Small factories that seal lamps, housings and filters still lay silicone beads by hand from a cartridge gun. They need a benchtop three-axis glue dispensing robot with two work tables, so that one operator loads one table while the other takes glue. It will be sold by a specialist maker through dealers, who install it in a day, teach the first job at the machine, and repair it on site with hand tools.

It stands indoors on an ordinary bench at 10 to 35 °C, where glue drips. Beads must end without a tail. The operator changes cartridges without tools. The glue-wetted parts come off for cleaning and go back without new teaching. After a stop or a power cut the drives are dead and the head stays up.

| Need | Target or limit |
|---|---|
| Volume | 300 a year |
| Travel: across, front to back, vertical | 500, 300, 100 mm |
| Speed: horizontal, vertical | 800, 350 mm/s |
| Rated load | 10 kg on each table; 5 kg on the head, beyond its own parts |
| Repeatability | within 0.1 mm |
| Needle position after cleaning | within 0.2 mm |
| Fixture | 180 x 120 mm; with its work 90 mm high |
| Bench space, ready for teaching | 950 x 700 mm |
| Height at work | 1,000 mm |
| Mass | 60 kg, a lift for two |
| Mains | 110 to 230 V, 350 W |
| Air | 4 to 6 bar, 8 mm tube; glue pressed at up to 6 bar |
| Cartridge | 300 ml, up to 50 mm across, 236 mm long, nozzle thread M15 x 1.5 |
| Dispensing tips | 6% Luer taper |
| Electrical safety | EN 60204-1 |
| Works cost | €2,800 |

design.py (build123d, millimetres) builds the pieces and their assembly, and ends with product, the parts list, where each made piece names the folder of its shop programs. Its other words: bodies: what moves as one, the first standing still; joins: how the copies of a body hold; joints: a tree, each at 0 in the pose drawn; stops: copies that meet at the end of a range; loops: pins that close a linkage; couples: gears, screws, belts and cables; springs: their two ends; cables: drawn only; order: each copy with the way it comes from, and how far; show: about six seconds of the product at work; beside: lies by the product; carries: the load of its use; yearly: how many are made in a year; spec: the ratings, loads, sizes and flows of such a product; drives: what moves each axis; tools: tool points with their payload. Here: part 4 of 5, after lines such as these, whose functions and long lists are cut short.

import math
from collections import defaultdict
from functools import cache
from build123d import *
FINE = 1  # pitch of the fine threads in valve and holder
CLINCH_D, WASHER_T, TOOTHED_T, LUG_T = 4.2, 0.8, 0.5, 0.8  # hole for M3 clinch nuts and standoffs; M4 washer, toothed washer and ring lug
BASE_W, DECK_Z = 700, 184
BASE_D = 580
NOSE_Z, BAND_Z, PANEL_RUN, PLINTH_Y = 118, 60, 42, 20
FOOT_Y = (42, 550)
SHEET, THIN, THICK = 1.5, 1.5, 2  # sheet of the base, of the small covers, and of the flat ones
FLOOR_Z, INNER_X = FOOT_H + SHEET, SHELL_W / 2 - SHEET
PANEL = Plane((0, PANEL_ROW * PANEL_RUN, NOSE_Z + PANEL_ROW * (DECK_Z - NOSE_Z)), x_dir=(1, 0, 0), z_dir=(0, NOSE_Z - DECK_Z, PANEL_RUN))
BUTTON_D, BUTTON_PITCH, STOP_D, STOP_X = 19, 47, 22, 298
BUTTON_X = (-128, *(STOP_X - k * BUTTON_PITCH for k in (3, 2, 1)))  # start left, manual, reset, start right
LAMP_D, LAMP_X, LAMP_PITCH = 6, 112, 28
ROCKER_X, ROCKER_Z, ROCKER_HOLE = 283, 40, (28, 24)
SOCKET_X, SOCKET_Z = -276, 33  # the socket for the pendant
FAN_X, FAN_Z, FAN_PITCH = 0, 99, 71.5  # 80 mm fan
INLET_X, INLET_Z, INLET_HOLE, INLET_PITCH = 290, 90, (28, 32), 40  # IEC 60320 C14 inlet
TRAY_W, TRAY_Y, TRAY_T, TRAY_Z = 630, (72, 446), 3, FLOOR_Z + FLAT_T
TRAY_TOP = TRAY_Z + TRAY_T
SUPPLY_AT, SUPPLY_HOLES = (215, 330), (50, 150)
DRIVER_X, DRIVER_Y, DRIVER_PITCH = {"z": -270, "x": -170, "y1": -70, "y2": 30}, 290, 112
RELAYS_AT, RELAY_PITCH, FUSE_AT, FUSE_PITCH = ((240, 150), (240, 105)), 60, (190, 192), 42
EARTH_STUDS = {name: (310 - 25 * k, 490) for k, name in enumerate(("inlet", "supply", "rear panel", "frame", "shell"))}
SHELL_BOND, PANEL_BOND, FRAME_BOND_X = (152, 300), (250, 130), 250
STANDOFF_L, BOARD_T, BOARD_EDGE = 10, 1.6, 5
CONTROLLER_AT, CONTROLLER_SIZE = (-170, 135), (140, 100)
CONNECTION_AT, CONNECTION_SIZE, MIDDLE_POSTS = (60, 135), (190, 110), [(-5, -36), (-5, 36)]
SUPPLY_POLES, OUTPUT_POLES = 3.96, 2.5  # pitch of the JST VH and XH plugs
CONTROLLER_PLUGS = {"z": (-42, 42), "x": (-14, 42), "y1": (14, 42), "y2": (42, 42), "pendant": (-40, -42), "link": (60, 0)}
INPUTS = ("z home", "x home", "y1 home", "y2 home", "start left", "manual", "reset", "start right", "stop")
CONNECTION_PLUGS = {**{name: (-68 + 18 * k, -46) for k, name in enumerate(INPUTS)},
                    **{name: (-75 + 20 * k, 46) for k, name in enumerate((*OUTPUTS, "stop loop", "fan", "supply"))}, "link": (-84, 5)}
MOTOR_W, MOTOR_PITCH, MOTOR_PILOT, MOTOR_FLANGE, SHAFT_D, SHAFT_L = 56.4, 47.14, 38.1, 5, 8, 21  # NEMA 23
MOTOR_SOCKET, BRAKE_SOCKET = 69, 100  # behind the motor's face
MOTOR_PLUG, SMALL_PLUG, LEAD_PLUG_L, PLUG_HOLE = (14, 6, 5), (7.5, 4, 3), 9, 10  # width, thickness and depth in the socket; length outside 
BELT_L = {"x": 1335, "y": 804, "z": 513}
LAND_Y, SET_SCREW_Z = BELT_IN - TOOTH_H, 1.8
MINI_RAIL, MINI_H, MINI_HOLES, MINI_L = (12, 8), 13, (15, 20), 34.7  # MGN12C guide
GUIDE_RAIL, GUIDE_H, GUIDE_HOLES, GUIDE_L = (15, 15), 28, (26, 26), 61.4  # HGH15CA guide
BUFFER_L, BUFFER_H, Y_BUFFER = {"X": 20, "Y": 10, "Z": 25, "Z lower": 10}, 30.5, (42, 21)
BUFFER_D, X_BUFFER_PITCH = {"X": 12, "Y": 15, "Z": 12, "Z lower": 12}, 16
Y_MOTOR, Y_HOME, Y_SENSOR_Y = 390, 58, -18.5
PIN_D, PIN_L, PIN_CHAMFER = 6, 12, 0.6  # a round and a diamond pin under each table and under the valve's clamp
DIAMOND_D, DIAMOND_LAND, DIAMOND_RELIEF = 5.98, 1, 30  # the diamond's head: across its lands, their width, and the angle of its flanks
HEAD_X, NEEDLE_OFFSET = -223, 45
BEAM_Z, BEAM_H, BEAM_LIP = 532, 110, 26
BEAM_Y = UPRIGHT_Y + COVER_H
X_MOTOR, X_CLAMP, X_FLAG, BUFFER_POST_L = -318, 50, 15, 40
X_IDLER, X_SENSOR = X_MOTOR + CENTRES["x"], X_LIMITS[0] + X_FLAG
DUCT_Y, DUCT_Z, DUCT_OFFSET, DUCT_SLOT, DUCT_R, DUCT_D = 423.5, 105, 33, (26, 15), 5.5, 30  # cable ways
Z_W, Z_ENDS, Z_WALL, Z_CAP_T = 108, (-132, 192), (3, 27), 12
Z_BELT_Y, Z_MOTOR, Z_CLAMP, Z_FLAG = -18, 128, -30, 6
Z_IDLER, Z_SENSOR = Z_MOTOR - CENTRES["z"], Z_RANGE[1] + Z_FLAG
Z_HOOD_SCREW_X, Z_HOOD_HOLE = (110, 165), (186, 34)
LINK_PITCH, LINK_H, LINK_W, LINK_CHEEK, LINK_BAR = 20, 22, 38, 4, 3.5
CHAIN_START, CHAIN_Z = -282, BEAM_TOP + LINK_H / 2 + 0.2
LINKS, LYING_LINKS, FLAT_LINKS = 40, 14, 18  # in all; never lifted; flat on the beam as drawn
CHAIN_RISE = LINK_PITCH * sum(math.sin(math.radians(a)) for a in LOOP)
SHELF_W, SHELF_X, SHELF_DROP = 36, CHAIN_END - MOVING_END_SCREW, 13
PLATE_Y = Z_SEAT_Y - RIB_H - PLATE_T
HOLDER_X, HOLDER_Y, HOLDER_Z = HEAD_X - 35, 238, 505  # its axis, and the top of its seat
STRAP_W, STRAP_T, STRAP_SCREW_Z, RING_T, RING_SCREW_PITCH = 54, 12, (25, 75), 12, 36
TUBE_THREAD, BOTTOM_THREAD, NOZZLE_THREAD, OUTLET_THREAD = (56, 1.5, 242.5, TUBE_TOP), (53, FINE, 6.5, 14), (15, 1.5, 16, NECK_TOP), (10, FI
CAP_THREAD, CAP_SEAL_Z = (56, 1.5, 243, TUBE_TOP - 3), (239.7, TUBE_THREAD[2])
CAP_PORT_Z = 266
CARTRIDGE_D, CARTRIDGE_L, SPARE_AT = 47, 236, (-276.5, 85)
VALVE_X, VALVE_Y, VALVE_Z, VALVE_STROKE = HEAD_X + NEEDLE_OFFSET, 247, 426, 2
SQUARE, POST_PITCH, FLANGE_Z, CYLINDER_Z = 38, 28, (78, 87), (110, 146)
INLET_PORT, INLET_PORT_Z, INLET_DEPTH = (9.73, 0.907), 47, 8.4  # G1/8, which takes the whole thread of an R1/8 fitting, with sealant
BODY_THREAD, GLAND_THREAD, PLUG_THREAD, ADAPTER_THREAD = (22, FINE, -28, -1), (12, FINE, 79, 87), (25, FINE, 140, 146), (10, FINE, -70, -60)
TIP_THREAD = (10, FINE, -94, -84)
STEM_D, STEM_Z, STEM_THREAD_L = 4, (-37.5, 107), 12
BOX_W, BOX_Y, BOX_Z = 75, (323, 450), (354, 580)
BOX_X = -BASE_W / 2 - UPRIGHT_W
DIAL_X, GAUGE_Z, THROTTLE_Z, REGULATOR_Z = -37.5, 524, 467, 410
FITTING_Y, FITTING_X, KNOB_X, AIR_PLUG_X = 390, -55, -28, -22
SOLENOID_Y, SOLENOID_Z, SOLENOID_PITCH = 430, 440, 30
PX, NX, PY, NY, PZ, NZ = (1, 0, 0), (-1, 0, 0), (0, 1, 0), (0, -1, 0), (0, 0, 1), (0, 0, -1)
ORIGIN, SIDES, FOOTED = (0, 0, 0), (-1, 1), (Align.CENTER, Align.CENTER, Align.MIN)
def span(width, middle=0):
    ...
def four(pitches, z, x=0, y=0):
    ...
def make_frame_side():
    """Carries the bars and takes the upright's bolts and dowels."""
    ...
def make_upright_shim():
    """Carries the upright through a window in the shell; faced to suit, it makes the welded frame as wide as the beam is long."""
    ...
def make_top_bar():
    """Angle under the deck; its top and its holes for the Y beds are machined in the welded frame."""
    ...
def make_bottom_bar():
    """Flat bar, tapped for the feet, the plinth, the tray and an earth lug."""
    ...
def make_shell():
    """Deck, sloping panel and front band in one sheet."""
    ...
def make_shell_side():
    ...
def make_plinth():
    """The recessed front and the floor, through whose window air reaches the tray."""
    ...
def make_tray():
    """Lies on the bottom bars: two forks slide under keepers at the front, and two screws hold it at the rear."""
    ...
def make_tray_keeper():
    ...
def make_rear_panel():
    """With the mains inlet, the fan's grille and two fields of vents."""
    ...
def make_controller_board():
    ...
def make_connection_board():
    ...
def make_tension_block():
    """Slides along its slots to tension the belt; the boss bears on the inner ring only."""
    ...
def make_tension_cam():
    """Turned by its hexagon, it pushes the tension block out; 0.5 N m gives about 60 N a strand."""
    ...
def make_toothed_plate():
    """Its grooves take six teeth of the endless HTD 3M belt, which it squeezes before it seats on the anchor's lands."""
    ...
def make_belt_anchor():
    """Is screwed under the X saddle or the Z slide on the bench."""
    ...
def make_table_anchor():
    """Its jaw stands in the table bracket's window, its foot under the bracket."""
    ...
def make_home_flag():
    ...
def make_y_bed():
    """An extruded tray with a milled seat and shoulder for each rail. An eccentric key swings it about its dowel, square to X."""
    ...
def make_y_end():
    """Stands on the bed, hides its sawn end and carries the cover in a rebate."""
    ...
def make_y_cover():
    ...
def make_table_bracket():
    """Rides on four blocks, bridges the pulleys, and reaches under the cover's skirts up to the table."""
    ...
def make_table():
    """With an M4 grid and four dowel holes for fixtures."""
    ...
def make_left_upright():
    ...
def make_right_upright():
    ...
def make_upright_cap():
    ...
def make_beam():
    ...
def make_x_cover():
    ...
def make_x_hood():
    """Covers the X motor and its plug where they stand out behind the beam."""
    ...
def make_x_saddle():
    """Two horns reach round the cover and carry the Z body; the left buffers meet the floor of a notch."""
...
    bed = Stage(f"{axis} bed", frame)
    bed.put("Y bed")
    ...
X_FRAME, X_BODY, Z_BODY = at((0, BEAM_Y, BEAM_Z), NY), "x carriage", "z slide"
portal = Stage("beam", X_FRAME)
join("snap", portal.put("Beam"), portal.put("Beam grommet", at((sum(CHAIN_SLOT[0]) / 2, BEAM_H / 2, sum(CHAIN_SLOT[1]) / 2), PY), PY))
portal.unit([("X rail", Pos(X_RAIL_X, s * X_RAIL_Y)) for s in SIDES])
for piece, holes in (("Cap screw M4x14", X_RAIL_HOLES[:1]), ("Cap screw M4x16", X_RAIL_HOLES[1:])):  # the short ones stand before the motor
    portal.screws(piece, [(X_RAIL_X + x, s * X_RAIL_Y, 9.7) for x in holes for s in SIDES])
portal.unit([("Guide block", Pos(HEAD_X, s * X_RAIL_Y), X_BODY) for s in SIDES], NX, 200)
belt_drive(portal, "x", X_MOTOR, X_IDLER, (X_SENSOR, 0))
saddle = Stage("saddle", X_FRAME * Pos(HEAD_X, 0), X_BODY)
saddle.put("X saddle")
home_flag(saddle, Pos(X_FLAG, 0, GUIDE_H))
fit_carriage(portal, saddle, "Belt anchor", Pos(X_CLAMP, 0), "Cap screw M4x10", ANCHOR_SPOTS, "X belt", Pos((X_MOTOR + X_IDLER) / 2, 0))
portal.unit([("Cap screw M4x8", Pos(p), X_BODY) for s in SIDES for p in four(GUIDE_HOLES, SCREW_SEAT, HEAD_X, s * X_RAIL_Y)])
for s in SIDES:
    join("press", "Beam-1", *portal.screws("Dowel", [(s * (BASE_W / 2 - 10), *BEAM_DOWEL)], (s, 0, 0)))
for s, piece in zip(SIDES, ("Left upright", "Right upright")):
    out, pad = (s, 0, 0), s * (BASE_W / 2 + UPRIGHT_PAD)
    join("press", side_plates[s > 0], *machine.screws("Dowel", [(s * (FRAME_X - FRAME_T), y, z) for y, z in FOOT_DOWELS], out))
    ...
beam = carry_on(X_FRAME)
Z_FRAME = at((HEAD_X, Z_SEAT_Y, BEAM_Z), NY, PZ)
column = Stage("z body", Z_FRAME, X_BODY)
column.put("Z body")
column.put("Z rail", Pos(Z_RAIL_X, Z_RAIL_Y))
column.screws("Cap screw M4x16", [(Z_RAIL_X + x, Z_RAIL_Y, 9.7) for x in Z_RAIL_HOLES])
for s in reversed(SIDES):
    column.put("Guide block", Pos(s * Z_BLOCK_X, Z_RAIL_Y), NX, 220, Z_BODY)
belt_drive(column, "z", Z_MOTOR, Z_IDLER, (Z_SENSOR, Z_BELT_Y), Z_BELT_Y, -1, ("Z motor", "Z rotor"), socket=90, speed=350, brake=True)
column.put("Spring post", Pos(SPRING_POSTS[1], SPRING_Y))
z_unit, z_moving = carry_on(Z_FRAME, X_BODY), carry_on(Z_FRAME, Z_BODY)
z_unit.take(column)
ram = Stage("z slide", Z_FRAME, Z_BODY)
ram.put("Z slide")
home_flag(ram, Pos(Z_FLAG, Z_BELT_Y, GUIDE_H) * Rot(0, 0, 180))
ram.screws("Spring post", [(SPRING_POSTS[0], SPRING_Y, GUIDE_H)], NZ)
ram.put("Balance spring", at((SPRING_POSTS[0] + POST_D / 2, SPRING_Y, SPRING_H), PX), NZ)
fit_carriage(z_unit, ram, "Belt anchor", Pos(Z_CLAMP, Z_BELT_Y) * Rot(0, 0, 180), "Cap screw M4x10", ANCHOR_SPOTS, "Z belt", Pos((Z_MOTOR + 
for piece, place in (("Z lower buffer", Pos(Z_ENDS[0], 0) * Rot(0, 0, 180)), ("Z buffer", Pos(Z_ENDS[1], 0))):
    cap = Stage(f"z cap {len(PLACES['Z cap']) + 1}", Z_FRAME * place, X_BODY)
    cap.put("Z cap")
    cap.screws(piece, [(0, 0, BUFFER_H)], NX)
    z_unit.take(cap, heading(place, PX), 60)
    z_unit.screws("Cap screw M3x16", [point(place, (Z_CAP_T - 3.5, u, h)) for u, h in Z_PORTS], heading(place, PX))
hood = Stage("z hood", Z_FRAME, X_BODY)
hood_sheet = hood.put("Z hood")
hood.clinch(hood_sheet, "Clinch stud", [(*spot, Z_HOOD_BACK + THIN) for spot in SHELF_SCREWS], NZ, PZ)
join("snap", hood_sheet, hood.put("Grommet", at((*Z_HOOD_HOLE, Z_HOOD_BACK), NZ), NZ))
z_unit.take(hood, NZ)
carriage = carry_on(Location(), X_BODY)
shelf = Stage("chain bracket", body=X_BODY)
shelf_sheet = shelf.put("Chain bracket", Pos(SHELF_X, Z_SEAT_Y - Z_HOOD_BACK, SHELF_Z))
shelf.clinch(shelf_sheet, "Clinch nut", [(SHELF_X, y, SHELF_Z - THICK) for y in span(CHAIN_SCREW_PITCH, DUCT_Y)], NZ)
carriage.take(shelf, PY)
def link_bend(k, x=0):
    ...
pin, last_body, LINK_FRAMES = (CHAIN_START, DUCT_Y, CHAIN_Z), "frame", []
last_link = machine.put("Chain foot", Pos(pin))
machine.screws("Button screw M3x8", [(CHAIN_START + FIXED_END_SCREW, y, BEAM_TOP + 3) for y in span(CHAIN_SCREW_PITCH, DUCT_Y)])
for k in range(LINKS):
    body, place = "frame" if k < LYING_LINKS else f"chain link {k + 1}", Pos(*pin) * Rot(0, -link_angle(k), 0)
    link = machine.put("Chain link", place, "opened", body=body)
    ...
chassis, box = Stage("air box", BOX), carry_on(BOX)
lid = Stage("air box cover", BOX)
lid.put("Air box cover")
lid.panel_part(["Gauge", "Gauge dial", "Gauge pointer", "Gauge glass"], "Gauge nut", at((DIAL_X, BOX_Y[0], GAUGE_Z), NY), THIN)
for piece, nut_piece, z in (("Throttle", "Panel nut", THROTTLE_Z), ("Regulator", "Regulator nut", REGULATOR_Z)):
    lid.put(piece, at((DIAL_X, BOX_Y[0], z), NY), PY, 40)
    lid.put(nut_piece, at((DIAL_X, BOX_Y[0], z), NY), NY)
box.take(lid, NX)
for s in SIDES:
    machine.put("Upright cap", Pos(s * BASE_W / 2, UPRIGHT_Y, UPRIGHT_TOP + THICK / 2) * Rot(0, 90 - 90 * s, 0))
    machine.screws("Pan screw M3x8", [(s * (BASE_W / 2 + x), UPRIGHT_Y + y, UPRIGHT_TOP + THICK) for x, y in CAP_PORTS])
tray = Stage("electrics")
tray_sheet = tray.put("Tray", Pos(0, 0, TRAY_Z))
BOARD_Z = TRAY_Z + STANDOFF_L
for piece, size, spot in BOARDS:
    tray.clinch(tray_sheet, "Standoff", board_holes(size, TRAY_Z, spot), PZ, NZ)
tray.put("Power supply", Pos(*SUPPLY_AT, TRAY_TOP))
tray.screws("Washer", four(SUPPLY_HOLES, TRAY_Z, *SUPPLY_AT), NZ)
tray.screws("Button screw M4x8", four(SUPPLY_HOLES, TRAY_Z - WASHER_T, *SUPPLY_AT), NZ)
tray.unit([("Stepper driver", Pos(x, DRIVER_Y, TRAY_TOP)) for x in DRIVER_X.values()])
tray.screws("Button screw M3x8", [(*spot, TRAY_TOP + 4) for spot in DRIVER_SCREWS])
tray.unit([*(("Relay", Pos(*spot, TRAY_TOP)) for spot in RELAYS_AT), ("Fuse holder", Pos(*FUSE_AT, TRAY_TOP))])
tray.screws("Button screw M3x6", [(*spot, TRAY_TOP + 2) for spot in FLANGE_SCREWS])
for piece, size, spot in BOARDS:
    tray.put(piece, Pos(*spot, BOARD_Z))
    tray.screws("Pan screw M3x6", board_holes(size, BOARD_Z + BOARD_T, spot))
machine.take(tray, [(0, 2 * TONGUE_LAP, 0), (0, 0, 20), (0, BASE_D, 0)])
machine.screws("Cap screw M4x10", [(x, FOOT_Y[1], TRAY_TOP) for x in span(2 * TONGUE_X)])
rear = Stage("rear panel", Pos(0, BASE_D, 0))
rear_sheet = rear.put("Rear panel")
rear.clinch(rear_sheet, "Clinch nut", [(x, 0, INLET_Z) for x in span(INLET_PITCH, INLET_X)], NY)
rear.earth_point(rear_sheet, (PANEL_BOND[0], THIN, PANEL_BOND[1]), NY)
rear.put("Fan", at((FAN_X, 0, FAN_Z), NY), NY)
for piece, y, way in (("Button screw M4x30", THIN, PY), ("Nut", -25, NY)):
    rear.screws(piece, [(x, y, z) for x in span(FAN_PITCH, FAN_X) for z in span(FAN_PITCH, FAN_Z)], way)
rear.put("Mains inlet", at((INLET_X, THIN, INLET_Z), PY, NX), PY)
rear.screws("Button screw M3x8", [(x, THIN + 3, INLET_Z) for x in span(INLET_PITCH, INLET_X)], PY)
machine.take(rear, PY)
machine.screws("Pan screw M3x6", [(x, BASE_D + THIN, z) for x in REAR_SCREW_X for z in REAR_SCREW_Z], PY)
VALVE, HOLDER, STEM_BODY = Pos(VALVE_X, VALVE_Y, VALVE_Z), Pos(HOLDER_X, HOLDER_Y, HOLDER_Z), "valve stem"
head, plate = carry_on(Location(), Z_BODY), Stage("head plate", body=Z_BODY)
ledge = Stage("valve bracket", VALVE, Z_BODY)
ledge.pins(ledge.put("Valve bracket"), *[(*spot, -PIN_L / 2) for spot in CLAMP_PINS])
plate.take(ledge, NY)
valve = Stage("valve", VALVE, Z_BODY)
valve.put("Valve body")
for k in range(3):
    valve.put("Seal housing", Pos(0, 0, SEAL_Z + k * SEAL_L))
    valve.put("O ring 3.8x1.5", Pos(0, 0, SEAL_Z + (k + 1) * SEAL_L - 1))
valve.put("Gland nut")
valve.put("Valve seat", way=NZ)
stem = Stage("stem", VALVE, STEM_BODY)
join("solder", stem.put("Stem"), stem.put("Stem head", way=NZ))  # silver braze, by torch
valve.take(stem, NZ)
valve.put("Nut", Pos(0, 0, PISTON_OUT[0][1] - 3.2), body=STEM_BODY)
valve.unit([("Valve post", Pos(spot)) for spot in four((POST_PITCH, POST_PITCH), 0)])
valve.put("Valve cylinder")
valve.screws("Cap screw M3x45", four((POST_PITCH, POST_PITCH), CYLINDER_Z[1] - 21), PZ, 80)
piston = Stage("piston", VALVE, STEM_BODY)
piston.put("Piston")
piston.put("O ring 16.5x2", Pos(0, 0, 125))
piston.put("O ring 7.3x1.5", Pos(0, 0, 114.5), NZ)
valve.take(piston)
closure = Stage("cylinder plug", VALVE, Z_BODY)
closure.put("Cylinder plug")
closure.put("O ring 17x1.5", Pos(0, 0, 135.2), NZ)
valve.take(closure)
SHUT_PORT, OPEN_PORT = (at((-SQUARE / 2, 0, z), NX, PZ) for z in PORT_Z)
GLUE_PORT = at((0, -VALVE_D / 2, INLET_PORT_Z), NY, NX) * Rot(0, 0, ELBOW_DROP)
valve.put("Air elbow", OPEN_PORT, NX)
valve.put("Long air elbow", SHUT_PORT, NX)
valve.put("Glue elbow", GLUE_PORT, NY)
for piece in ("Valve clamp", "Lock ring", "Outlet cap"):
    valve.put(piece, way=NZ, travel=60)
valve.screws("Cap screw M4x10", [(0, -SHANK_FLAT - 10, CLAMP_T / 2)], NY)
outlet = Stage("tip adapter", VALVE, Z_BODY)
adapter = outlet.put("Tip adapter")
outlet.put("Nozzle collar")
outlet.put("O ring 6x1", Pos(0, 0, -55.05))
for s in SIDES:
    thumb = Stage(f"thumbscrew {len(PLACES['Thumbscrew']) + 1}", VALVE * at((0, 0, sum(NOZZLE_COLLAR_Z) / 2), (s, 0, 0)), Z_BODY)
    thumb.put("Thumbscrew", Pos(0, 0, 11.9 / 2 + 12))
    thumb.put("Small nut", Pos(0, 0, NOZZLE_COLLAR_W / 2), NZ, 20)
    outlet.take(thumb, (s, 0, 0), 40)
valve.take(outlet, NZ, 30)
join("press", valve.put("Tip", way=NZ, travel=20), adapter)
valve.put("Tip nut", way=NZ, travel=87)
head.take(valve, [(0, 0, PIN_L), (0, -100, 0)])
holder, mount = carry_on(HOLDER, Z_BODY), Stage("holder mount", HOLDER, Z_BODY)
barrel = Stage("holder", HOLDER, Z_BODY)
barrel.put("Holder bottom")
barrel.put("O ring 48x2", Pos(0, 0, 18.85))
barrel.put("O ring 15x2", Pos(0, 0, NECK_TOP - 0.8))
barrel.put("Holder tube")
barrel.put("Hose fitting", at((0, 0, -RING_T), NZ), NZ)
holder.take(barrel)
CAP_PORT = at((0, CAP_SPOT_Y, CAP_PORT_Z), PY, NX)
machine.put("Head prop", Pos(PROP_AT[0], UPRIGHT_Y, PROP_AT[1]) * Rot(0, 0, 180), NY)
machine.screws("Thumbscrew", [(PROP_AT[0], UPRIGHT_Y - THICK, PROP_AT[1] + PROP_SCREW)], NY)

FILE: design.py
lean, nose_radius = math.radians(PENDANT_LEAN), 2 * SHEET
nose_z = NOSE_Z - nose_radius * math.tan(math.atan2(PANEL_RUN, DECK_Z - NOSE_Z) / 2)
pendant_z = (PLUG_SCREW_L - 2) * math.cos(lean) - (PENDANT_T / 2 - 3) * math.sin(lean)
pendant_y = nose_radius - (nose_radius + (nose_z - pendant_z) * math.sin(lean)) / math.cos(lean)
PENDANT = Pos(PENDANT_X, pendant_y, pendant_z) * Rot(90 - PENDANT_LEAN, 0, 0)
PENDANT_PLUG, BASE_PLUG = PENDANT * at((PENDANT_PLUG_X, 2, PENDANT_T / 2), NY), socket_place * Pos(0, 0, 6)
join("press", machine.put("Cable plug", BASE_PLUG, NY), socket)  # its thumbscrews also go into the jack posts
pendant = machine.unit([*((piece, PENDANT) for piece in ("Pendant", "Pendant screen", "Pendant keypad", "Pendant handle")), ("Pendant plug", PENDANT_PLUG)], NY)
join("rests", machine.put("Spare cartridge", Pos(*SPARE_AT, DECK_Z)), "Shell-1")

# ================================================================ cables and tubes
# Mains   110-250 V, 350 W: inlet with 5 A fuse and filter -> two-pole rocker -> supply; earth -> a stud of its own in the plinth.
# Bonds   one more stud in the plinth each -> supply, rear panel, frame and shell; the portal through its dowels and bolts, in masked holes.
# 24 V    supply, 14.6 A -> connection board (2 A fuse) -> controller (5 V and 3.3 V made on board), pendant, sensors, lamps, fan.
# 24 V M  supply -> 10 A fuse -> two 30 A relays in series -> four drivers (4.2 A peak each). The stop's first contact lies in the feed of relay coils, brake and solenoid; its second is an input.
# Motors  X, Y1, Y2, Z 3 A a phase: one four-core cable each from its driver to a plug at the motor; step and direction by one cable each from the controller.
# Brake   Z, 24 V 0.17 A to open: its own MOSFET, cable and plug. It closes on a stop or a power cut, and is opened only while the Z driver holds.
# Inputs  four plugged home sensors, two starts, manual, reset and stop: one cable and one optocoupler each on the connection board.
# Outputs solenoid, run lamp and ready lamp: one cable and one MOSFET each on the connection board; the fan has its own plug.
# Relays  one cable for both: a MOSFET for each coil, and an optocoupler that reads the 24 V behind each contact.
# Plugs   on the connection board no harmful swap fits: supply JST VH, stop loop Micro-Fit, fan and lamps JST PH, solenoid JST XH, brake MSTB 5.08, relays Mini-Fit Jr with six poles.
# Air     plug -> shut-off valve -> regulator -> gauge, spare outlet and holder cap; shut-off valve -> 5/2 solenoid -> cylinder, closing through the throttle.
# Tees, cable ties, the slack that lets the tray come out, and the cores of each cable are not drawn
CABLES = []

def eased(corners, d, body="frame"):
    """Points and directions along a run, its corners rounded to three and a half diameters."""
    corners = [Vector(*c) for c in corners]
    ways = [(b - a).normalized() for a, b in zip(corners, corners[1:])]
    run = [(corners[0], ways[0])]
    for k in range(1, len(corners) - 1):
        room = min((corners[k] - run[-1][0]).length - 0.5, (corners[k + 1] - corners[k]).length * (0.95 if k == len(corners) - 2 else 0.5))
        back = min(3.5 * d * math.tan(math.radians(ways[k - 1].get_angle(ways[k])) / 2), room)
        run += [(corners[k] - ways[k - 1] * back, ways[k - 1]), (corners[k] + ways[k] * back, ways[k])]
    return [[body, [round(v, 2) for v in spot], [round(v, 4) for v in way]] for spot, way in [*run, (corners[-1], ways[-1])]]


def cable(d, corners, *further, finish="black rubber", body="frame"):
    CABLES.append({"d": d, "finish": finish, "through": sum(further, eased(corners, d, body))})


def down_to(spot, level):
    return [(spot[0], spot[1], level), spot]


def over(start, end, level):
    return down_to(start, level)[::-1] + down_to(end, level)


def supply_terminal(k):
    """From the right: L, N, earth, three of 0 V, three of 24 V."""
    return SUPPLY_AT[0] + 9.5 * (4 - k), SUPPLY_AT[1] - 99, TRAY_TOP + 18


def driver_terminal(axis, kind):
    return DRIVER_X[axis] + 32, DRIVER_Y + {"signal": -32, "0 V": 0, "24 V": 8, "motor": 30}[kind], TRAY_TOP + 24


def relay_terminal(x, y, k=0):
    """Relay 1 is fed by the fuse, and feeds relay 0, which feeds the drivers."""
    return RELAYS_AT[k][0] + x, RELAYS_AT[k][1] + y, TRAY_TOP + 32


def controller_plug(name):
    return *(a + b for a, b in zip(CONTROLLER_AT, CONTROLLER_PLUGS[name])), BOARD_Z + BOARD_T


def connection_plug(name):
    return *(a + b for a, b in zip(CONNECTION_AT, CONNECTION_PLUGS[name])), BOARD_Z + BOARD_T


def motor_plug(axis, lead, depth=MOTOR_SOCKET):
    """The last straight run of a cable, into its plug."""
    return [point(MOTORS[axis][1], (MOTOR_W / 2 + LEAD_PLUG_L + v, 0, -depth)) for v in (lead, 0)]


def panel_lead(spot, depth, name, level):
    start, bend = (point(PANEL.location, (*spot, -v)) for v in (depth, depth + 14))
    cable(3, [start, bend, *down_to(connection_plug(name), level)], finish="grey rubber")


inlet_y, rocker_y, lug_h = BASE_D + THIN - 45, PLINTH_Y + 22, 4
earth = {name: (x - 12, y, FLOOR_Z + lug_h) for name, (x, y) in EARTH_STUDS.items()}
for k, (s, colour) in enumerate(((1, "brown"), (-1, "blue"))):
    x = ROCKER_X + 7 * s
    cable(2.5, [(INLET_X + 7 * s, inlet_y, INLET_Z), (INLET_X + 7 * s, 150, INLET_Z), (x, 80, ROCKER_Z + 6), (x, rocker_y, ROCKER_Z + 6)], finish=f"{colour} rubber")
    cable(2.5, [(x, rocker_y, ROCKER_Z - 6), (x, 150, ROCKER_Z - 6), (x, 190, 70), *down_to(supply_terminal(k), 70)], finish=f"{colour} rubber")
for corners in (
    [(INLET_X, inlet_y, INLET_Z - 9), (INLET_X, inlet_y - 20, INLET_Z - 9), *down_to(earth["inlet"], INLET_Z - 9)],
    over(earth["supply"], supply_terminal(2), 76),
    [*down_to(earth["rear panel"], PANEL_BOND[1])[::-1], (PANEL_BOND[0] - 12, BASE_D - 30, PANEL_BOND[1]), (PANEL_BOND[0] - 12, BASE_D - lug_h, PANEL_BOND[1])],
    over(earth["frame"], (FRAME_BOND_X - 12, FOOT_Y[1], TRAY_Z + TOOTHED_T + lug_h), 50),
    over(earth["shell"], (SHELL_BOND[0] - 12, SHELL_BOND[1], DECK_Z - SHEET - lug_h), 102),
):
    cable(2.5, corners, finish="green rubber")
for s, end in zip(SIDES, (supply_terminal(6), relay_terminal(-15, 0, 1))):
    cable(3, over((FUSE_AT[0] + 13 * s, FUSE_AT[1], TRAY_TOP + 14), end, 72), finish="red rubber")
for k, axis in enumerate(DRIVER_X):
    cable(2.5, over(relay_terminal(-15, 4 * k - 6), driver_terminal(axis, "24 V"), 76 + 3 * k), finish="red rubber")
    cable(2.5, over(supply_terminal(3 + k // 2), driver_terminal(axis, "0 V"), 89 + 3 * k))
    cable(4, over(controller_plug(axis), driver_terminal(axis, "signal"), 69), finish="grey rubber")
for k, s, colour in ((8, -1, "red"), (5, 1, "black")):
    cable(2, over(supply_terminal(k), point(Pos(connection_plug("supply")), (s * SUPPLY_POLES / 2, 0, 0)), 65 + s), finish=f"{colour} rubber")
cable(3, over(connection_plug("relay"), relay_terminal(0, -10), 101), finish="grey rubber")
cable(3, over(relay_terminal(4, -10), relay_terminal(4, -10, 1), 72), finish="grey rubber")
cable(3, over(relay_terminal(15, 0, 1), relay_terminal(15, 0), 72), finish="red rubber")
cable(1, over(controller_plug("link"), connection_plug("link"), 57), finish="grey rubber")  # 20-way ribbon
cable(3, [(FAN_X + 30, BASE_D - 25, FAN_Z + 30), *down_to(connection_plug("fan"), FAN_Z + 30)])
cable(4, [(SOCKET_X, PLINTH_Y + 9, SOCKET_Z), (SOCKET_X, 60, SOCKET_Z), *down_to(controller_plug("pendant"), 60)], finish="grey rubber")
for k, (x, name) in enumerate(zip(BUTTON_X, INPUTS[4:])):
    panel_lead((x, 0), 32, name, 112 - 5 * k)
panel_lead((STOP_X - 4, 0), 34, "stop", 86)
panel_lead((STOP_X + 4, 0), 34, "stop loop", 104)
for v, name, level in zip(span(LAMP_PITCH), ("ready lamp", "run lamp"), (116, 124)):
    panel_lead((LAMP_X, v), 16, name, level)
for axis, frame in Y_FRAMES.items():
    end = motor_plug(axis, 24)
    cable(5, down_to(driver_terminal(axis, "motor"), end[0][2])[::-1] + end)
    cable(3, over(point(frame, (Y_HOME, Y_SENSOR_Y, -LEAD_PLUG_L)), connection_plug(f"{axis} home"), 140), finish="grey rubber")

# Up the left upright, through the beam's rear chamber and the drag chain, side by side
RISER_X, UPPER_Z, LOWER_Z, CHAIN_TOP = -BASE_W / 2 - 18, BEAM_Z + DUCT_OFFSET, BEAM_Z - DUCT_OFFSET, CHAIN_Z + CHAIN_RISE
LANE = {name: DUCT_Y + v for name, v in {"z motor": -8, "z home": -3.8, "shut": 0, "open": 4.2, "feed": 8.4, "x home": 1, "x motor": 5.5}.items()}


def riser(start, y, top, z=DUCT_Z, x=RISER_X):
    return [*down_to(start, z)[::-1], (-310, y, z), (x, y, z), (x, y, top)]


def to_chain(y, lift=0):
    return [(CHAIN_START - 36 - lift / 2, y, UPPER_Z + lift), (CHAIN_START - 12 - lift / 2, y, CHAIN_Z + lift), (CHAIN_START, y, CHAIN_Z + lift)]


def through_chain(y, lift):
    return [[body, point(place, (LINK_PITCH / 2, y - DUCT_Y, lift)), heading(place, PX)] for body, place in LINK_FRAMES[LYING_LINKS - 1:]]


def off_chain(y, d, corners, lift=0):
    return through_chain(y, lift) + eased([(SHELF_X, y, CHAIN_TOP - lift), *corners], d, X_BODY)


y = LANE["x home"]
cable(3, [*riser(connection_plug("x home"), y, LOWER_Z), (X_SENSOR, y, LOWER_Z), (X_SENSOR, y, BEAM_Z), (X_SENSOR, BEAM_Y + LEAD_PLUG_L, BEAM_Z)], finish="grey rubber")
y, end = LANE["x motor"], motor_plug("x", 17)
cable(5, [*riser(driver_terminal("x", "motor"), y, LOWER_Z), (end[0][0], y, LOWER_Z), *end])
y, end = LANE["z motor"], motor_plug("z", 19)
cable(5, riser(driver_terminal("z", "motor"), y, UPPER_Z) + to_chain(y), off_chain(y, 5, [(end[0][0], y, CHAIN_TOP), *end]))
y, end, lift = LANE["z home"], motor_plug("z", 12, BRAKE_SOCKET), 4  # the brake's cable lies on the sensor's
cable(3, riser(connection_plug("brake"), y, UPPER_Z + lift, DUCT_Z - lift, RISER_X - lift) + to_chain(y, lift), off_chain(y, 3, [(end[0][0], y, CHAIN_TOP - lift), *end], lift))
hole_x, _, hole_z = point(Z_FRAME, (*Z_HOOD_HOLE, 0))
sensor = point(Z_FRAME, (Z_SENSOR, Z_BELT_Y, -LEAD_PLUG_L))
cable(3, riser(connection_plug("z home"), y, UPPER_Z) + to_chain(y),
      off_chain(y, 3, [(hole_x - 3.5, y, hole_z), (hole_x - 3.5, 360, hole_z), (hole_x - 3.5, 360, sensor[2]), (sensor[0], 360, sensor[2]), sensor]), finish="grey rubber")

TUBE = "clear"
solenoid_x, solenoid_face, dial_x, regulator_y, throttle_y = BOX_X - 11, BOX_X - THIN - 19, BOX_X + DIAL_X, BOX_Y[0] + 40, BOX_Y[0] + 22
shutoff_x, shutoff_z, fitting_x = BOX_X + KNOB_X, BOX_Z[1] - 26, BOX_X + FITTING_X
for s, colour in zip(SIDES, ("red", "black")):
    start, level = point(Pos(connection_plug("solenoid")), (s * OUTPUT_POLES / 2, 0, 0)), UPPER_Z - 4
    cable(1.6, [*riser(start, y + s, level, DUCT_Z - 4, RISER_X - 4), (solenoid_x - 2, y + s, level), (solenoid_x, SOLENOID_Y + 3 * s, SOLENOID_Z + 65)], finish=f"{colour} rubber")
cable(6, [(BOX_X + AIR_PLUG_X, FITTING_Y, BOX_Z[0] + 14), (shutoff_x + 4, FITTING_Y, shutoff_z)], finish=TUBE)
for corners in (
    [(shutoff_x + 5, 400, shutoff_z), (solenoid_x, 400, SOLENOID_Z), (solenoid_x, SOLENOID_Y - 13.5, SOLENOID_Z)],
    [(shutoff_x, 380, shutoff_z), (shutoff_x, 380, REGULATOR_Z), (shutoff_x, regulator_y, REGULATOR_Z)],
    [(dial_x, 354, REGULATOR_Z + 20), (dial_x, 354, 445), (dial_x, 375, 490), (dial_x, 375, GAUGE_Z), (dial_x, BOX_Y[0] + 36, GAUGE_Z)],
    [(fitting_x + 2, regulator_y, REGULATOR_Z + 8), (fitting_x, FITTING_Y, REGULATOR_Z + 8), (fitting_x, FITTING_Y, BOX_Z[1] - 14)],
    [(solenoid_x, SOLENOID_Y, SOLENOID_Z - 40), (solenoid_x, SOLENOID_Y, 384), *down_to((fitting_x, FITTING_Y, BOX_Z[0] + 14), 384)],
    [(solenoid_face, 421, SOLENOID_Z), (dial_x - 5, 421, SOLENOID_Z), (dial_x - 5, 390, THROTTLE_Z - 7), (dial_x - 5, throttle_y, THROTTLE_Z - 7)],
):
    cable(4, corners, finish=TUBE)


def into_elbow(frame, elbow, lead):
    return [point(frame, (elbow[1] + v, 0, elbow[0])) for v in (lead, 0)]


side_x, front_y = HEAD_X - Z_W / 2 - 7, PLATE_Y + 5
y = LANE["shut"]
cable(4, [(dial_x + 5, throttle_y, THROTTLE_Z + 7), (dial_x + 5, 358, THROTTLE_Z + 7), (BOX_X - 18, y, 530), (BOX_X - 18, y, UPPER_Z), *to_chain(y)],
      off_chain(y, 4, [(side_x, y, CHAIN_TOP), (side_x, front_y, CHAIN_TOP), (HEAD_X - 20, front_y, CHAIN_TOP)]), eased(into_elbow(VALVE * SHUT_PORT, LONG_ELBOW, 20), 4, Z_BODY), finish=TUBE)
y = LANE["open"]
cable(4, [(solenoid_face, y, SOLENOID_Z + 28), (dial_x, y, SOLENOID_Z + 28), (dial_x, y, UPPER_Z), *to_chain(y)],
      off_chain(y, 4, [(side_x - 4.2, y, CHAIN_TOP), (side_x - 4.2, front_y, CHAIN_TOP + 8), (HEAD_X - 10, front_y, CHAIN_TOP + 8)]), eased(into_elbow(VALVE * OPEN_PORT, ELBOW, 20), 4, Z_BODY), finish=TUBE)
y, feed_x, sag_z = LANE["feed"], side_x - 8.4, CHAIN_TOP - 45  # to the rear of the holder's cap, with a hanging loop for the Z stroke
cable(4, [(dial_x - 10, regulator_y, REGULATOR_Z - 8), (dial_x - 10, y, REGULATOR_Z - 8), (dial_x - 10, y, UPPER_Z), *to_chain(y)],
      off_chain(y, 4, [(feed_x, y, CHAIN_TOP), (feed_x, y - 30, CHAIN_TOP)]),
      eased([(feed_x, 345, sag_z), (feed_x, 310, sag_z), (feed_x, 310, HOLDER_Z + CAP_PORT_Z), *into_elbow(HOLDER * CAP_PORT, CAP_ELBOW, 16)], 4, Z_BODY), finish=TUBE)
hose_top = HOLDER_Z - RING_T - 7
cable(6, [(HOLDER_X, HOLDER_Y, hose_top), (HOLDER_X + 4, HOLDER_Y - 2, hose_top - 30), *into_elbow(VALVE * GLUE_PORT, GLUE_ELBOW, 20)], finish=TUBE, body=Z_BODY)
cable(4.5, [*(point(PENDANT_PLUG, (0, 0, PLUG_L + v)) for v in (0, 14)), (SOCKET_X - 14, -62, 3), (SOCKET_X, -46, SOCKET_Z), point(BASE_PLUG, (0, 0, PLUG_L))], finish="#d2501e rubber")

SHOW = []


def stroke(seconds, **move):
    if "x" in move:
        move |= {f"chain link {k + 1}": link_bend(k, move["x"]) - link_bend(k) for k in range(LYING_LINKS + 1, LINKS) if k != LINKS - 3}
    SHOW.append({"move": move, "seconds": seconds, "steady": True})


def bead(x, table):
    stroke(0.3, z=-10)
    stroke(0.1, valve=VALVE_STROKE)
    for move in ({"x": x + 2 * LINK_PITCH}, {table: 100}, {"x": x}, {table: 170}):
        stroke(0.25, **move)
    stroke(0.1, valve=0)
    stroke(0.3, z=50)


stroke(0.6, y1=170)
bead(0, "y1")
for k in range(1, 9):
    stroke(0.15, x=2 * LINK_PITCH * k, y1=170 * (1 - k / 8), y2=170 * k / 8)
bead(16 * LINK_PITCH, "y2")
for k in reversed(range(8)):
    stroke(0.15, x=2 * LINK_PITCH * k, y2=170 * k / 8)
stroke(0.3, z=0)

# ================================================================ materials, finishes and sources
PLATE_ALLOY, PROFILE_ALLOY, SHEET_ALLOY = "aluminium 6061-T6", "aluminium 6063-T6", "aluminium 5052-H32"
STEEL, SHEET_STEEL, STAINLESS, BRASS = "mild steel S235", "steel DC01", "stainless steel 303", "brass C360"
WHITE, GREY, SILVER, GOLD, BLACK, ZINC = "#dfe2e8 paint", "#ccd2d6 paint", "aluminium", "#b08a3c anodised aluminium", "#1c1c1e anodised aluminium", "zinc steel"
ORANGE, BLUE, RED = "#d2501e plastic", "#2846b4 plastic", "#c01828 plastic"


def male(d, pitch, low, high):
    return [{"male": True, "d": d, "pitch": pitch, "from": [0, 0, low], "to": [0, 0, high]}]


def female(d, pitch, low, high, spots=(ORIGIN,)):
    return [{"male": False, "d": d, "pitch": pitch, "from": [x, y, low], "to": [x, y, high]} for x, y, _ in spots]


MADE = {
    (STEEL, GREY): ("Frame side", "Top bar", "Bottom bar"),
    (SHEET_STEEL, WHITE): ("Shell", "Shell side", "Plinth", "Rear panel", "Air box", "Air box cover"),
    (SHEET_STEEL, GREY): ("X hood", "Z hood"),
    (SHEET_STEEL, ZINC): ("Home flag", "Chain bracket", "Head prop"),
    (SHEET_ALLOY, WHITE): ("Y cover",),
    (SHEET_ALLOY, GREY): ("X cover", "Upright cap"),
    (SHEET_ALLOY, SILVER): ("Z cover", "Tray"),
    (PROFILE_ALLOY, SILVER): ("Y bed", "Beam", "Left upright", "Right upright", "Z body"),
    (PLATE_ALLOY, WHITE): ("Y end",),
    (PLATE_ALLOY, SILVER): ("Upright shim", "Tension block", "Toothed plate", "Belt anchor", "Table anchor", "Table bracket", "X saddle", "Z slide", "Z cap", "Valve clamp", "Valve body", "Valve cylinder", "Cylinder plug",
                            "Valve post", "Lock ring", "Outlet cap", "Nozzle collar", "Valve bracket"),
    (PLATE_ALLOY, GOLD): ("Head plate", "Holder bar", "Holder collar", "Holder seat"),
    (PLATE_ALLOY, BLACK): ("Table", "Holder tube", "Holder bottom", "Holder cap"),
    (STAINLESS, "stainless steel"): ("Piston", "Stem", "Stem head"),
    (BRASS, "brass"): ("Tension cam", "Tray keeper"),
    (BRASS, "nickel"): ("Gland nut", "Tip adapter", "Tip nut"),
    ("PTFE", "white plastic"): ("Valve seat", "Seal housing"),
    ("spring steel", "steel"): ("Balance spring",),
    ("FR4", "green plastic"): ("Controller board", "Connection board"),
}
THREADS = {
    "Holder tube": male(*TUBE_THREAD) + female(53, FINE, 4, 14.5), "Holder cap": female(*CAP_THREAD), "Holder bottom": male(*BOTTOM_THREAD),
    "Valve body": male(*BODY_THREAD) + female(*GLAND_THREAD), "Gland nut": male(12, FINE, 80, 86), "Lock ring": female(*BODY_THREAD[:2], -7.5, 0),
    "Outlet cap": female(*BODY_THREAD[:2], -29, -8) + female(*ADAPTER_THREAD), "Tip adapter": male(10, FINE, -68, -61) + male(*TIP_THREAD), "Tip nut": female(10, FINE, -95.5, -82),
    "Valve cylinder": female(*PLUG_THREAD), "Cylinder plug": male(25, FINE, 140.4, CYLINDER_Z[1]), "Piston": female(4, 0.7, 100, 108.5),
    "Stem": male(4, 0.7, STEM_Z[1] - STEM_THREAD_L, STEM_Z[1]), "Buffer post": male(4, 0.7, -6, 0) + female(4, 0.7, BUFFER_POST_L, BUFFER_POST_L - 9),
    "Foot": male(8, 1.25, 0, 10), "Spring post": male(4, 0.7, -6, 0), "Jack post": male(3, 0.5, -6, 0), "Thumbscrew": male(3, 0.5, -12, 0),
    "Y block": female(3, 0.5, MINI_H, MINI_H - 3.5, four(MINI_HOLES, 0)), "Guide block": female(4, 0.7, GUIDE_H, GUIDE_H - 5, four(GUIDE_HOLES, 0)),
    "Pulley": [{"male": False, "d": 4, "pitch": 0.7, "from": [9, 0, SET_SCREW_Z], "to": [4, 0, SET_SCREW_Z]}],
    "Power supply": female(4, 0.7, 0, 5, four(SUPPLY_HOLES, 0)), **{f"{name} buffer": male(4, 0.7, -5, 0) for name in BUFFER_L},
    **dict.fromkeys(("Push button", "Start button"), male(BUTTON_D, 1, -18, 0)), "Button nut": female(BUTTON_D, 1, 0, 3), "Stop switch": male(STOP_D, 1, -14, 0), "Stop nut": female(STOP_D, 1, 0, 4),
    "Lamp": male(LAMP_D, 0.5, -16, 0), "Lamp nut": female(LAMP_D, 0.5, 0, 2), "Gauge": male(42, 1.5, -22, 0), "Gauge nut": female(42, 1.5, 0, 5),
    "Regulator": male(34, 1.5, -THIN, 8), "Regulator nut": female(34, 1.5, 0, 6), "Throttle": male(12, 1, -THIN, 7), "Shutoff valve": male(12, 1, -THIN, 12), "Panel nut": female(12, 1, 0, 3),
    **dict.fromkeys(("Air outlet", "Air plug", "Silencer"), male(12, 1, -8, 0)), **dict.fromkeys(("Air elbow", "Long air elbow", "Cap elbow"), male(5, 0.8, -3.5, 0)),
    "Bleed valve": male(5, 0.8, -4, 0), "Hose fitting": male(10, FINE, -7, 0), "Glue elbow": male(*INLET_PORT, -6, 0), "Cartridge": male(15, 1.5, -16, 0),
}
# By the name that it is sold under: each part's material, finish and, for units, grams
BOUGHT = {
    "stepper motor NEMA 23 x 76, 1.9 N m, 3 A": {"Motor": ("steel", "black paint", 820), "Rotor": ("steel", "steel", 230)},
    "stepper motor NEMA 23 x 76, 1.9 N m, 3 A, with power-off brake 2 N m, 24 V 4 W": {"Z motor": ("steel", "black paint", 1320), "Z rotor": ("steel", "steel", 230)},
    "keyed crimp plug, 4 poles, 5 A": {"Motor plug": ("PA6", "white plastic")},
    "keyed crimp plug, 3 poles": {"Sensor plug": ("PA6", "white plastic")},
    "keyed crimp plug, 2 poles": {"Brake plug": ("PA6", "white plastic")},
    "linear guide MGN12C": {"Y rail": ("steel", "steel", 264), "Y block": ("steel", "steel", 34)},
    "linear guide HGH15CA": {"X rail": ("steel", "steel", 870), "Z rail": ("steel", "steel", 348), "Guide block": ("steel", "steel", 180)},
    "timing pulley HTD 3M, 20 teeth, bore 8": {"Pulley": ("aluminium", SILVER)},
    "toothed idler pulley HTD 3M, 20 teeth, bore 5, on two ball bearings": {"Idler": ("aluminium", SILVER), **dict.fromkeys(("Idler spacer", "Bearing inner", "Bearing outer"), ("steel", "steel"))},
    **{f"endless steel-cord timing belt HTD {length}-3M-15": {f"{axis.upper()} belt": ("rubber", "black rubber")} for axis, length in BELT_L.items()},
    "slotted photo sensor 24 V NPN": {"Home sensor": ("PC", "black plastic")},
    **{f"rubber buffer {BUFFER_D[name]} x {length}, M4 stud": {f"{name} buffer": ("rubber", "black rubber")} for name, length in BUFFER_L.items()},
    f"hexagon spacer M4 x {BUFFER_POST_L}, male and female": {"Buffer post": ("steel", ZINC)},
    "rubber grommet strip for a 5 mm wall": {"Inner grommet": ("rubber", "black rubber")},
    "rubber grommet strip for a 4 mm wall": dict.fromkeys(("Outer grommet", "Beam grommet"), ("rubber", "black rubber")),
    "rubber grommet 16": {"Grommet": ("rubber", "black rubber")},
    "push-in rubber hole plug, head 16": {"Hole plug": ("rubber", "black rubber")},
    "rubber foot 34 x 14, M8 stud": {"Foot": ("rubber", "black rubber")},
    f"diamond locating pin {PIN_D} x {PIN_L}, hardened, shank p6, head {DIAMOND_D}": {"Diamond pin": ("steel", "steel")},
    "spring anchor post M4 x 22": {"Spring post": ("steel", "steel")},
    "drag chain 15 x 30, pitch 20": dict.fromkeys(("Chain foot", "Chain link", "Chain head"), ("PA6", "black plastic")),
    "power supply 110-250 V to 24 V 350 W": {"Power supply": ("aluminium", SILVER, 760)},
    "stepper driver DM542, 24 V 4.2 A": {"Stepper driver": ("aluminium", "black paint", 230)},
    "power relay 30 A, coil 24 V": {"Relay": ("PC", "black plastic", 70)},
    "blade fuse 10 A in its holder": {"Fuse holder": ("PA6", "black plastic", 15)},
    "fan 80 x 25, 24 V 2 W": {"Fan": ("PBT-GF30", "black plastic", 80)},
    "mains inlet IEC C14 with filter and 5 A fuse": {"Mains inlet": ("PA6", "black plastic", 60)},
    "two-pole rocker switch 250 V 16 A": {"Rocker switch": ("PA6", "black plastic"), "Rocker": ("PC", RED)},
    "push button switch 19 mm, 24 V": {"Push button": ("stainless steel 304", "stainless steel", 25)},
    "push button switch 19 mm, ringed, 24 V": {"Start button": ("stainless steel 304", "stainless steel", 25)},
    "emergency stop switch 22 mm, two NC contacts, 24 V": {"Stop switch": ("PA6", "#e0a020 plastic"), "Stop mushroom": ("PC", RED)},
    "indicator lamp 6 mm, 24 V": {"Lamp": ("brass", "chrome")},
    "D-sub 9 socket": {"Pendant socket": ("steel", ZINC, 8)},
    "D-sub jack post M3": {"Jack post": ("brass", "nickel")},
    "D-sub 9 plug, moulded on the pendant's cable": {"Cable plug": ("PVC", ORANGE)},
    "teach pendant 3.2 inch, 24 V, with cable": {"Pendant": ("ABS", "#26262a plastic", 380), "Pendant screen": ("glass", "#0c0c0e plastic"), "Pendant keypad": ("PET", "#a9c4d6 plastic"),
                                                 "Pendant handle": ("ABS", ORANGE), "Pendant plug": ("PVC", ORANGE)},
    "serrated lock washer DIN 6798 A 4.3": {"Toothed washer": ("spring steel", ZINC)},
    "ring terminal M4": {"Earth lug": ("copper", ZINC)},
    "panel nut M19 x 1": {"Button nut": ("brass", "nickel")},
    "panel nut M22 x 1": {"Stop nut": ("PA6", "black plastic")},
    "panel nut M6 x 0.5": {"Lamp nut": ("brass", "nickel")},
    "panel nut M12 x 1": {"Panel nut": ("brass", "nickel")},
    "ring nut M42 x 1.5": {"Gauge nut": ("PA6", "black plastic")},
    "ring nut M34 x 1.5": {"Regulator nut": ("PA6", "#8c1830 plastic")},
    "panel pressure gauge 40, 1 MPa": {"Gauge": ("steel", "chrome", 80), "Gauge dial": ("aluminium", "#c8c8dc paint"), "Gauge pointer": ("aluminium", "black paint"), "Gauge glass": ("PC", "clear")},
    "air pressure regulator 0.05-0.7 MPa": {"Regulator": ("aluminium", "black plastic", 150)},
    "air throttle, panel mounting": {"Throttle": ("brass", "nickel", 50)},
    "push-pull 3/2 air shut-off valve, venting": {"Shutoff valve": ("aluminium", "black paint")},
    "push-on knob 21": {"Shutoff knob": ("ABS", "black plastic")},
    "5/2 solenoid valve 24 V 3 W": {"Solenoid valve": ("aluminium", SILVER, 120)},
    "self-sealing air coupling, bulkhead M12": {"Air outlet": ("brass", "nickel")},
    "air supply nipple 8, bulkhead M12": {"Air plug": ("brass", "nickel")},
    "air silencer, bulkhead M12": {"Silencer": ("brass", "nickel")},
    "push-in elbow M5 to 4, tall": {"Air elbow": ("PBT-GF30", "black plastic")},
    "push-in elbow M5 to 4, extended": {"Long air elbow": ("PBT-GF30", "black plastic")},
    "push-in elbow M5 to 4": {"Cap elbow": ("PBT-GF30", "black plastic")},
    "bleed valve M5": {"Bleed valve": ("brass", "chrome")},
    "hose fitting M10 x 1 to 6, with sealing ring": {"Hose fitting": ("acetal (POM)", BLUE)},
    "hose elbow R1/8 to 6, with thread sealant": {"Glue elbow": ("acetal (POM)", BLUE)},
    "knurled thumbscrew M3 x 12": {"Thumbscrew": ("steel", "blackened steel")},
    "tapered Luer dispensing tip": {"Tip": ("HDPE", "#9fd0d0 plastic")},
    "sealant cartridge 300 ml": {"Cartridge": ("HDPE", "white plastic", 345), "Plunger": ("HDPE", "white plastic")},
    "sealant cartridge 300 ml, unopened": {"Spare cartridge": ("HDPE", "white plastic", 350)},
}
STANDARD = {"Nut": "ISO4032 M4", "Small nut": "ISO4032 M3", "Lock nut": "ISO10511 M3", "Clinch nut": "CLINCH M3", "Clinch stud": "STUD M3x10", "Washer": "ISO7089 M4",
            "Dowel": "ISO2338 5x16", "Standoff": f"STANDOFF M3x{STANDOFF_L}", "Earth stud": "STUD M4x12", "Locating pin": f"ISO2338 {PIN_D}x{PIN_L}"}
SERIES = {"Cap screw": "ISO4762", "Button screw": "ISO7380", "Sunk screw": "ISO10642", "Pan screw": "ISO7045", "Set screw": "ISO4026", "O ring": "ORING"}

STANDARD |= {piece: piece.replace(kind, norm) for piece in PLACES for kind, norm in SERIES.items() if piece.startswith(kind)}

PIECES = {piece: {"folder": piece.lower().replace(" ", "_"), "material": material, "finish": finish} for (material, finish), pieces in MADE.items() for piece in pieces}
PIECES |= {piece: {"bought": name, **dict(zip(("material", "finish", "grams"), facts))} for name, parts in BOUGHT.items() for piece, facts in parts.items()}
PIECES |= {piece: {"bought": name} for piece, name in STANDARD.items()}
for piece, threads in THREADS.items():
    PIECES[piece]["threads"] = threads
PIECES["Spare cartridge"]["prop"] = True

if __name__ == "__main__":
    assembly = Compound(children=[
        *[place * make_frame_side() for place in PLACES["Frame side"]],  # Frame side
        *[place * make_top_bar() for place in PLACES["Top bar"]],  # Top bar
        *[place * make_bottom_bar() for place in PLACES["Bottom bar"]],  # Bottom bar
        PLACES["Plinth"][0] * make_plinth(),  # Plinth-1
        *[place * make_clinch_nut() for place in PLACES["Clinch nut"]],  # Clinch nut
        *[place * make_earth_stud() for place in PLACES["Earth stud"]],  # Earth stud
        *[place * make_earth_lug() for place in PLACES["Earth lug"]],  # Earth lug
        *[place * make_toothed_washer() for place in PLACES["Toothed washer"]],  # Toothed washer
        *[place * make_nut() for place in PLACES["Nut"]],  # Nut
        PLACES["Pendant socket"][0] * make_pendant_socket(),  # Pendant socket-1
        *[place * make_jack_post() for place in PLACES["Jack post"]],  # Jack post
        *[place * make_small_nut() for place in PLACES["Small nut"]],  # Small nut
        *[place * make_button_screw(4, 8) for place in PLACES["Button screw M4x8"]],  # Button screw M4x8
        *[place * make_foot() for place in PLACES["Foot"]],  # Foot
        PLACES["Rocker switch"][0] * make_rocker_switch(),  # Rocker switch-1
        PLACES["Rocker"][0] * make_rocker(),  # Rocker-1
        *[place * make_tray_keeper() for place in PLACES["Tray keeper"]],  # Tray keeper
        *[place * make_cap_screw(4, 12) for place in PLACES["Cap screw M4x12"]],  # Cap screw M4x12
        PLACES["Shell"][0] * make_shell(),  # Shell-1
        *[place * make_shell_side() for place in PLACES["Shell side"]],  # Shell side
        *[place * make_push_button() for place in PLACES["Push button"]],  # Push button
        *[place * make_start_button() for place in PLACES["Start button"]],  # Start button
        *[place * make_button_nut() for place in PLACES["Button nut"]],  # Button nut
        PLACES["Stop switch"][0] * make_stop_switch(),  # Stop switch-1
        PLACES["Stop mushroom"][0] * make_stop_mushroom(),  # Stop mushroom-1
        PLACES["Stop nut"][0] * make_stop_nut(),  # Stop nut-1
        *[place * make_lamp() for place in PLACES["Lamp"]],  # Lamp
        *[place * make_lamp_nut() for place in PLACES["Lamp nut"]],  # Lamp nut
        PLACES["Tray"][0] * make_tray(),  # Tray-1
        *[place * make_standoff() for place in PLACES["Standoff"]],  # Standoff
        PLACES["Power supply"][0] * make_power_supply(),  # Power supply-1
        *[place * make_washer() for place in PLACES["Washer"]],  # Washer
        *[place * make_stepper_driver() for place in PLACES["Stepper driver"]],  # Stepper driver
        *[place * make_button_screw(3, 8) for place in PLACES["Button screw M3x8"]],  # Button screw M3x8
        *[place * make_relay() for place in PLACES["Relay"]],  # Relay
        PLACES["Fuse holder"][0] * make_fuse_holder(),  # Fuse holder-1
        *[place * make_button_screw(3, 6) for place in PLACES["Button screw M3x6"]],  # Button screw M3x6
        PLACES["Controller board"][0] * make_controller_board(),  # Controller board-1
        *[place * make_pan_screw(3, 6) for place in PLACES["Pan screw M3x6"]],  # Pan screw M3x6
        PLACES["Connection board"][0] * make_connection_board(),  # Connection board-1
        *[place * make_cap_screw(4, 10) for place in PLACES["Cap screw M4x10"]],  # Cap screw M4x10
        PLACES["Rear panel"][0] * make_rear_panel(),  # Rear panel-1
        PLACES["Fan"][0] * make_fan(),  # Fan-1
        *[place * make_button_screw(4, 30) for place in PLACES["Button screw M4x30"]],  # Button screw M4x30
        PLACES["Mains inlet"][0] * make_mains_inlet(),  # Mains inlet-1
        *[place * make_y_bed() for place in PLACES["Y bed"]],  # Y bed
        *[place * make_y_rail() for place in PLACES["Y rail"]],  # Y rail
        *[place * make_cap_screw(3, 8) for place in PLACES["Cap screw M3x8"]],  # Cap screw M3x8
        *[place * make_y_block() for place in PLACES["Y block"]],  # Y block
        *[place * make_motor() for place in PLACES["Motor"]],  # Motor
        *[place * make_rotor() for place in PLACES["Rotor"]],  # Rotor
        *[place * make_pulley() for place in PLACES["Pulley"]],  # Pulley
        *[place * make_set_screw(4, 5) for place in PLACES["Set screw M4x5"]],  # Set screw M4x5
        *[place * make_idler() for place in PLACES["Idler"]],  # Idler
        *[place * make_bearing_outer() for place in PLACES["Bearing outer"]],  # Bearing outer
        *[place * make_bearing_inner() for place in PLACES["Bearing inner"]],  # Bearing inner
        *[place * make_idler_spacer() for place in PLACES["Idler spacer"]],  # Idler spacer
        *[place * make_tension_block() for place in PLACES["Tension block"]],  # Tension block
        *[place * make_button_screw(5, 20) for place in PLACES["Button screw M5x20"]],  # Button screw M5x20
        *[place * make_home_sensor() for place in PLACES["Home sensor"]],  # Home sensor
        *[place * make_y_end() for place in PLACES["Y end"]],  # Y end
        *[place * make_y_buffer() for place in PLACES["Y buffer"]],  # Y buffer
        *[place * make_hole_plug() for place in PLACES["Hole plug"]],  # Hole plug
        *[place * make_sunk_screw(4, 12) for place in PLACES["Sunk screw M4x12"]],  # Sunk screw M4x12
        *[place * make_tension_cam() for place in PLACES["Tension cam"]],  # Tension cam
        *[place * make_cap_screw(4, 14) for place in PLACES["Cap screw M4x14"]],  # Cap screw M4x14
        *[place * make_small_plug() for place in PLACES["Sensor plug"]],  # Sensor plug
        *[place * make_motor_plug() for place in PLACES["Motor plug"]],  # Motor plug
        *[place * make_locating_pin() for place in PLACES["Locating pin"]],  # Locating pin
        *[place * make_diamond_pin() for place in PLACES["Diamond pin"]],  # Diamond pin
        *[place * make_table_bracket() for place in PLACES["Table bracket"]],  # Table bracket
        *[place * make_home_flag() for place in PLACES["Home flag"]],  # Home flag
        *[place * make_table_anchor() for place in PLACES["Table anchor"]],  # Table anchor
        *[place * make_toothed_plate() for place in PLACES["Toothed plate"]],  # Toothed plate
        *[place * make_button_screw(3, 14) for place in PLACES["Button screw M3x14"]],  # Button screw M3x14
        *[place * make_y_belt() for place in PLACES["Y belt"]],  # Y belt
        *[place * make_cap_screw(3, 10) for place in PLACES["Cap screw M3x10"]],  # Cap screw M3x10
        *[place * make_y_cover() for place in PLACES["Y cover"]],  # Y cover
        *[place * make_sunk_screw(3, 8) for place in PLACES["Sunk screw M3x8"]],  # Sunk screw M3x8
        *[place * make_table() for place in PLACES["Table"]],  # Table
        *[place * make_cap_screw(5, 12) for place in PLACES["Cap screw M5x12"]],  # Cap screw M5x12
        PLACES["Beam"][0] * make_beam(),  # Beam-1
        PLACES["Beam grommet"][0] * make_beam_grommet(),  # Beam grommet-1
        *[place * make_x_rail() for place in PLACES["X rail"]],  # X rail
        *[place * make_cap_screw(4, 16) for place in PLACES["Cap screw M4x16"]],  # Cap screw M4x16
        *[place * make_guide_block() for place in PLACES["Guide block"]],  # Guide block
        PLACES["X saddle"][0] * make_x_saddle(),  # X saddle-1
        *[place * make_belt_anchor() for place in PLACES["Belt anchor"]],  # Belt anchor
        PLACES["X belt"][0] * make_x_belt(),  # X belt-1
        *[place * make_cap_screw(4, 8) for place in PLACES["Cap screw M4x8"]],  # Cap screw M4x8
        *[place * make_dowel() for place in PLACES["Dowel"]],  # Dowel
        *[place * make_upright_shim() for place in PLACES["Upright shim"]],  # Upright shim
        PLACES["Left upright"][0] * make_left_upright(),  # Left upright-1
        *[place * make_inner_grommet() for place in PLACES["Inner grommet"]],  # Inner grommet
        PLACES["Outer grommet"][0] * make_outer_grommet(),  # Outer grommet-1
        *[place * make_cap_screw(6, 20) for place in PLACES["Cap screw M6x20"]],  # Cap screw M6x20
        *[place * make_x_buffer() for place in PLACES["X buffer"]],  # X buffer
        *[place * make_buffer_post() for place in PLACES["Buffer post"]],  # Buffer post
        *[place * make_upright_cap() for place in PLACES["Upright cap"]],  # Upright cap
        *[place * make_pan_screw(3, 8) for place in PLACES["Pan screw M3x8"]],  # Pan screw M3x8
        PLACES["Right upright"][0] * make_right_upright(),  # Right upright-1
        PLACES["X cover"][0] * make_x_cover(),  # X cover-1
        PLACES["X hood"][0] * make_x_hood(),  # X hood-1
        PLACES["Z body"][0] * make_z_body(),  # Z body-1
        PLACES["Z rail"][0] * make_z_rail(),  # Z rail-1
        PLACES["Z motor"][0] * make_z_motor(),  # Z motor-1
        PLACES["Z rotor"][0] * make_rotor(),  # Z rotor-1
        PLACES["Brake plug"][0] * make_small_plug(),  # Brake plug-1
        *[place * make_spring_post() for place in PLACES["Spring post"]],  # Spring post
        *[place * make_sunk_screw(5, 16) for place in PLACES["Sunk screw M5x16"]],  # Sunk screw M5x16
        PLACES["Z slide"][0] * make_z_slide(),  # Z slide-1
        PLACES["Z belt"][0] * make_z_belt(),  # Z belt-1
        PLACES["Balance spring"][0] * make_balance_spring(),  # Balance spring-1
        *[place * make_z_cap() for place in PLACES["Z cap"]],  # Z cap
        PLACES["Z buffer"][0] * make_z_buffer(),  # Z buffer-1
        PLACES["Z lower buffer"][0] * make_z_lower_buffer(),  # Z lower buffer-1
        *[place * make_cap_screw(3, 16) for place in PLACES["Cap screw M3x16"]],  # Cap screw M3x16
        PLACES["Z cover"][0] * make_z_cover(),  # Z cover-1
        PLACES["Z hood"][0] * make_z_hood(),  # Z hood-1
        *[place * make_clinch_stud() for place in PLACES["Clinch stud"]],  # Clinch stud
        PLACES["Grommet"][0] * make_grommet(),  # Grommet-1
        PLACES["Chain bracket"][0] * make_chain_bracket(),  # Chain bracket-1
        *[place * make_lock_nut() for place in PLACES["Lock nut"]],  # Lock nut
        PLACES["Chain foot"][0] * make_chain_foot(),  # Chain foot-1
        *[place * make_chain_link() for place in PLACES["Chain link"]],  # Chain link
        PLACES["Chain head"][0] * make_chain_head(),  # Chain head-1
        PLACES["Air box"][0] * make_air_box(),  # Air box-1
        PLACES["Air outlet"][0] * make_air_outlet(),  # Air outlet-1
        *[place * make_panel_nut() for place in PLACES["Panel nut"]],  # Panel nut
        PLACES["Silencer"][0] * make_silencer(),  # Silencer-1
        PLACES["Air plug"][0] * make_air_plug(),  # Air plug-1
        PLACES["Shutoff valve"][0] * make_shutoff_valve(),  # Shutoff valve-1
        PLACES["Shutoff knob"][0] * make_shutoff_knob(),  # Shutoff knob-1
        *[place * make_button_screw(4, 6) for place in PLACES["Button screw M4x6"]],  # Button screw M4x6
        PLACES["Solenoid valve"][0] * make_solenoid_valve(),  # Solenoid valve-1
        *[place * make_cap_screw(3, 25) for place in PLACES["Cap screw M3x25"]],  # Cap screw M3x25
        PLACES["Air box cover"][0] * make_air_box_cover(),  # Air box cover-1
        PLACES["Gauge"][0] * make_gauge(),  # Gauge-1
        PLACES["Gauge dial"][0] * make_gauge_dial(),  # Gauge dial-1
        PLACES["Gauge pointer"][0] * make_gauge_pointer(),  # Gauge pointer-1
        PLACES["Gauge glass"][0] * make_gauge_glass(),  # Gauge glass-1
        PLACES["Gauge nut"][0] * make_gauge_nut(),  # Gauge nut-1
        PLACES["Throttle"][0] * make_throttle(),  # Throttle-1
        PLACES["Regulator"][0] * make_regulator(),  # Regulator-1
        PLACES["Regulator nut"][0] * make_regulator_nut(),  # Regulator nut-1
        PLACES["Head plate"][0] * make_head_plate(),  # Head plate-1
        PLACES["Valve clamp"][0] * make_valve_clamp(),  # Valve clamp-1
        PLACES["Valve bracket"][0] * make_valve_bracket(),  # Valve bracket-1
        PLACES["Cap screw M5x20"][0] * make_cap_screw(5, 20),  # Cap screw M5x20-1
        *[place * make_sunk_screw(4, 16) for place in PLACES["Sunk screw M4x16"]],  # Sunk screw M4x16
        PLACES["Valve body"][0] * make_valve_body(),  # Valve body-1
        *[place * make_seal_housing() for place in PLACES["Seal housing"]],  # Seal housing
        *[place * make_o_ring(3.8, 1.5) for place in PLACES["O ring 3.8x1.5"]],  # O ring 3.8x1.5
        PLACES["Gland nut"][0] * make_gland_nut(),  # Gland nut-1
        PLACES["Valve seat"][0] * make_valve_seat(),  # Valve seat-1
        PLACES["Stem"][0] * make_stem(),  # Stem-1
        PLACES["Stem head"][0] * make_stem_head(),  # Stem head-1
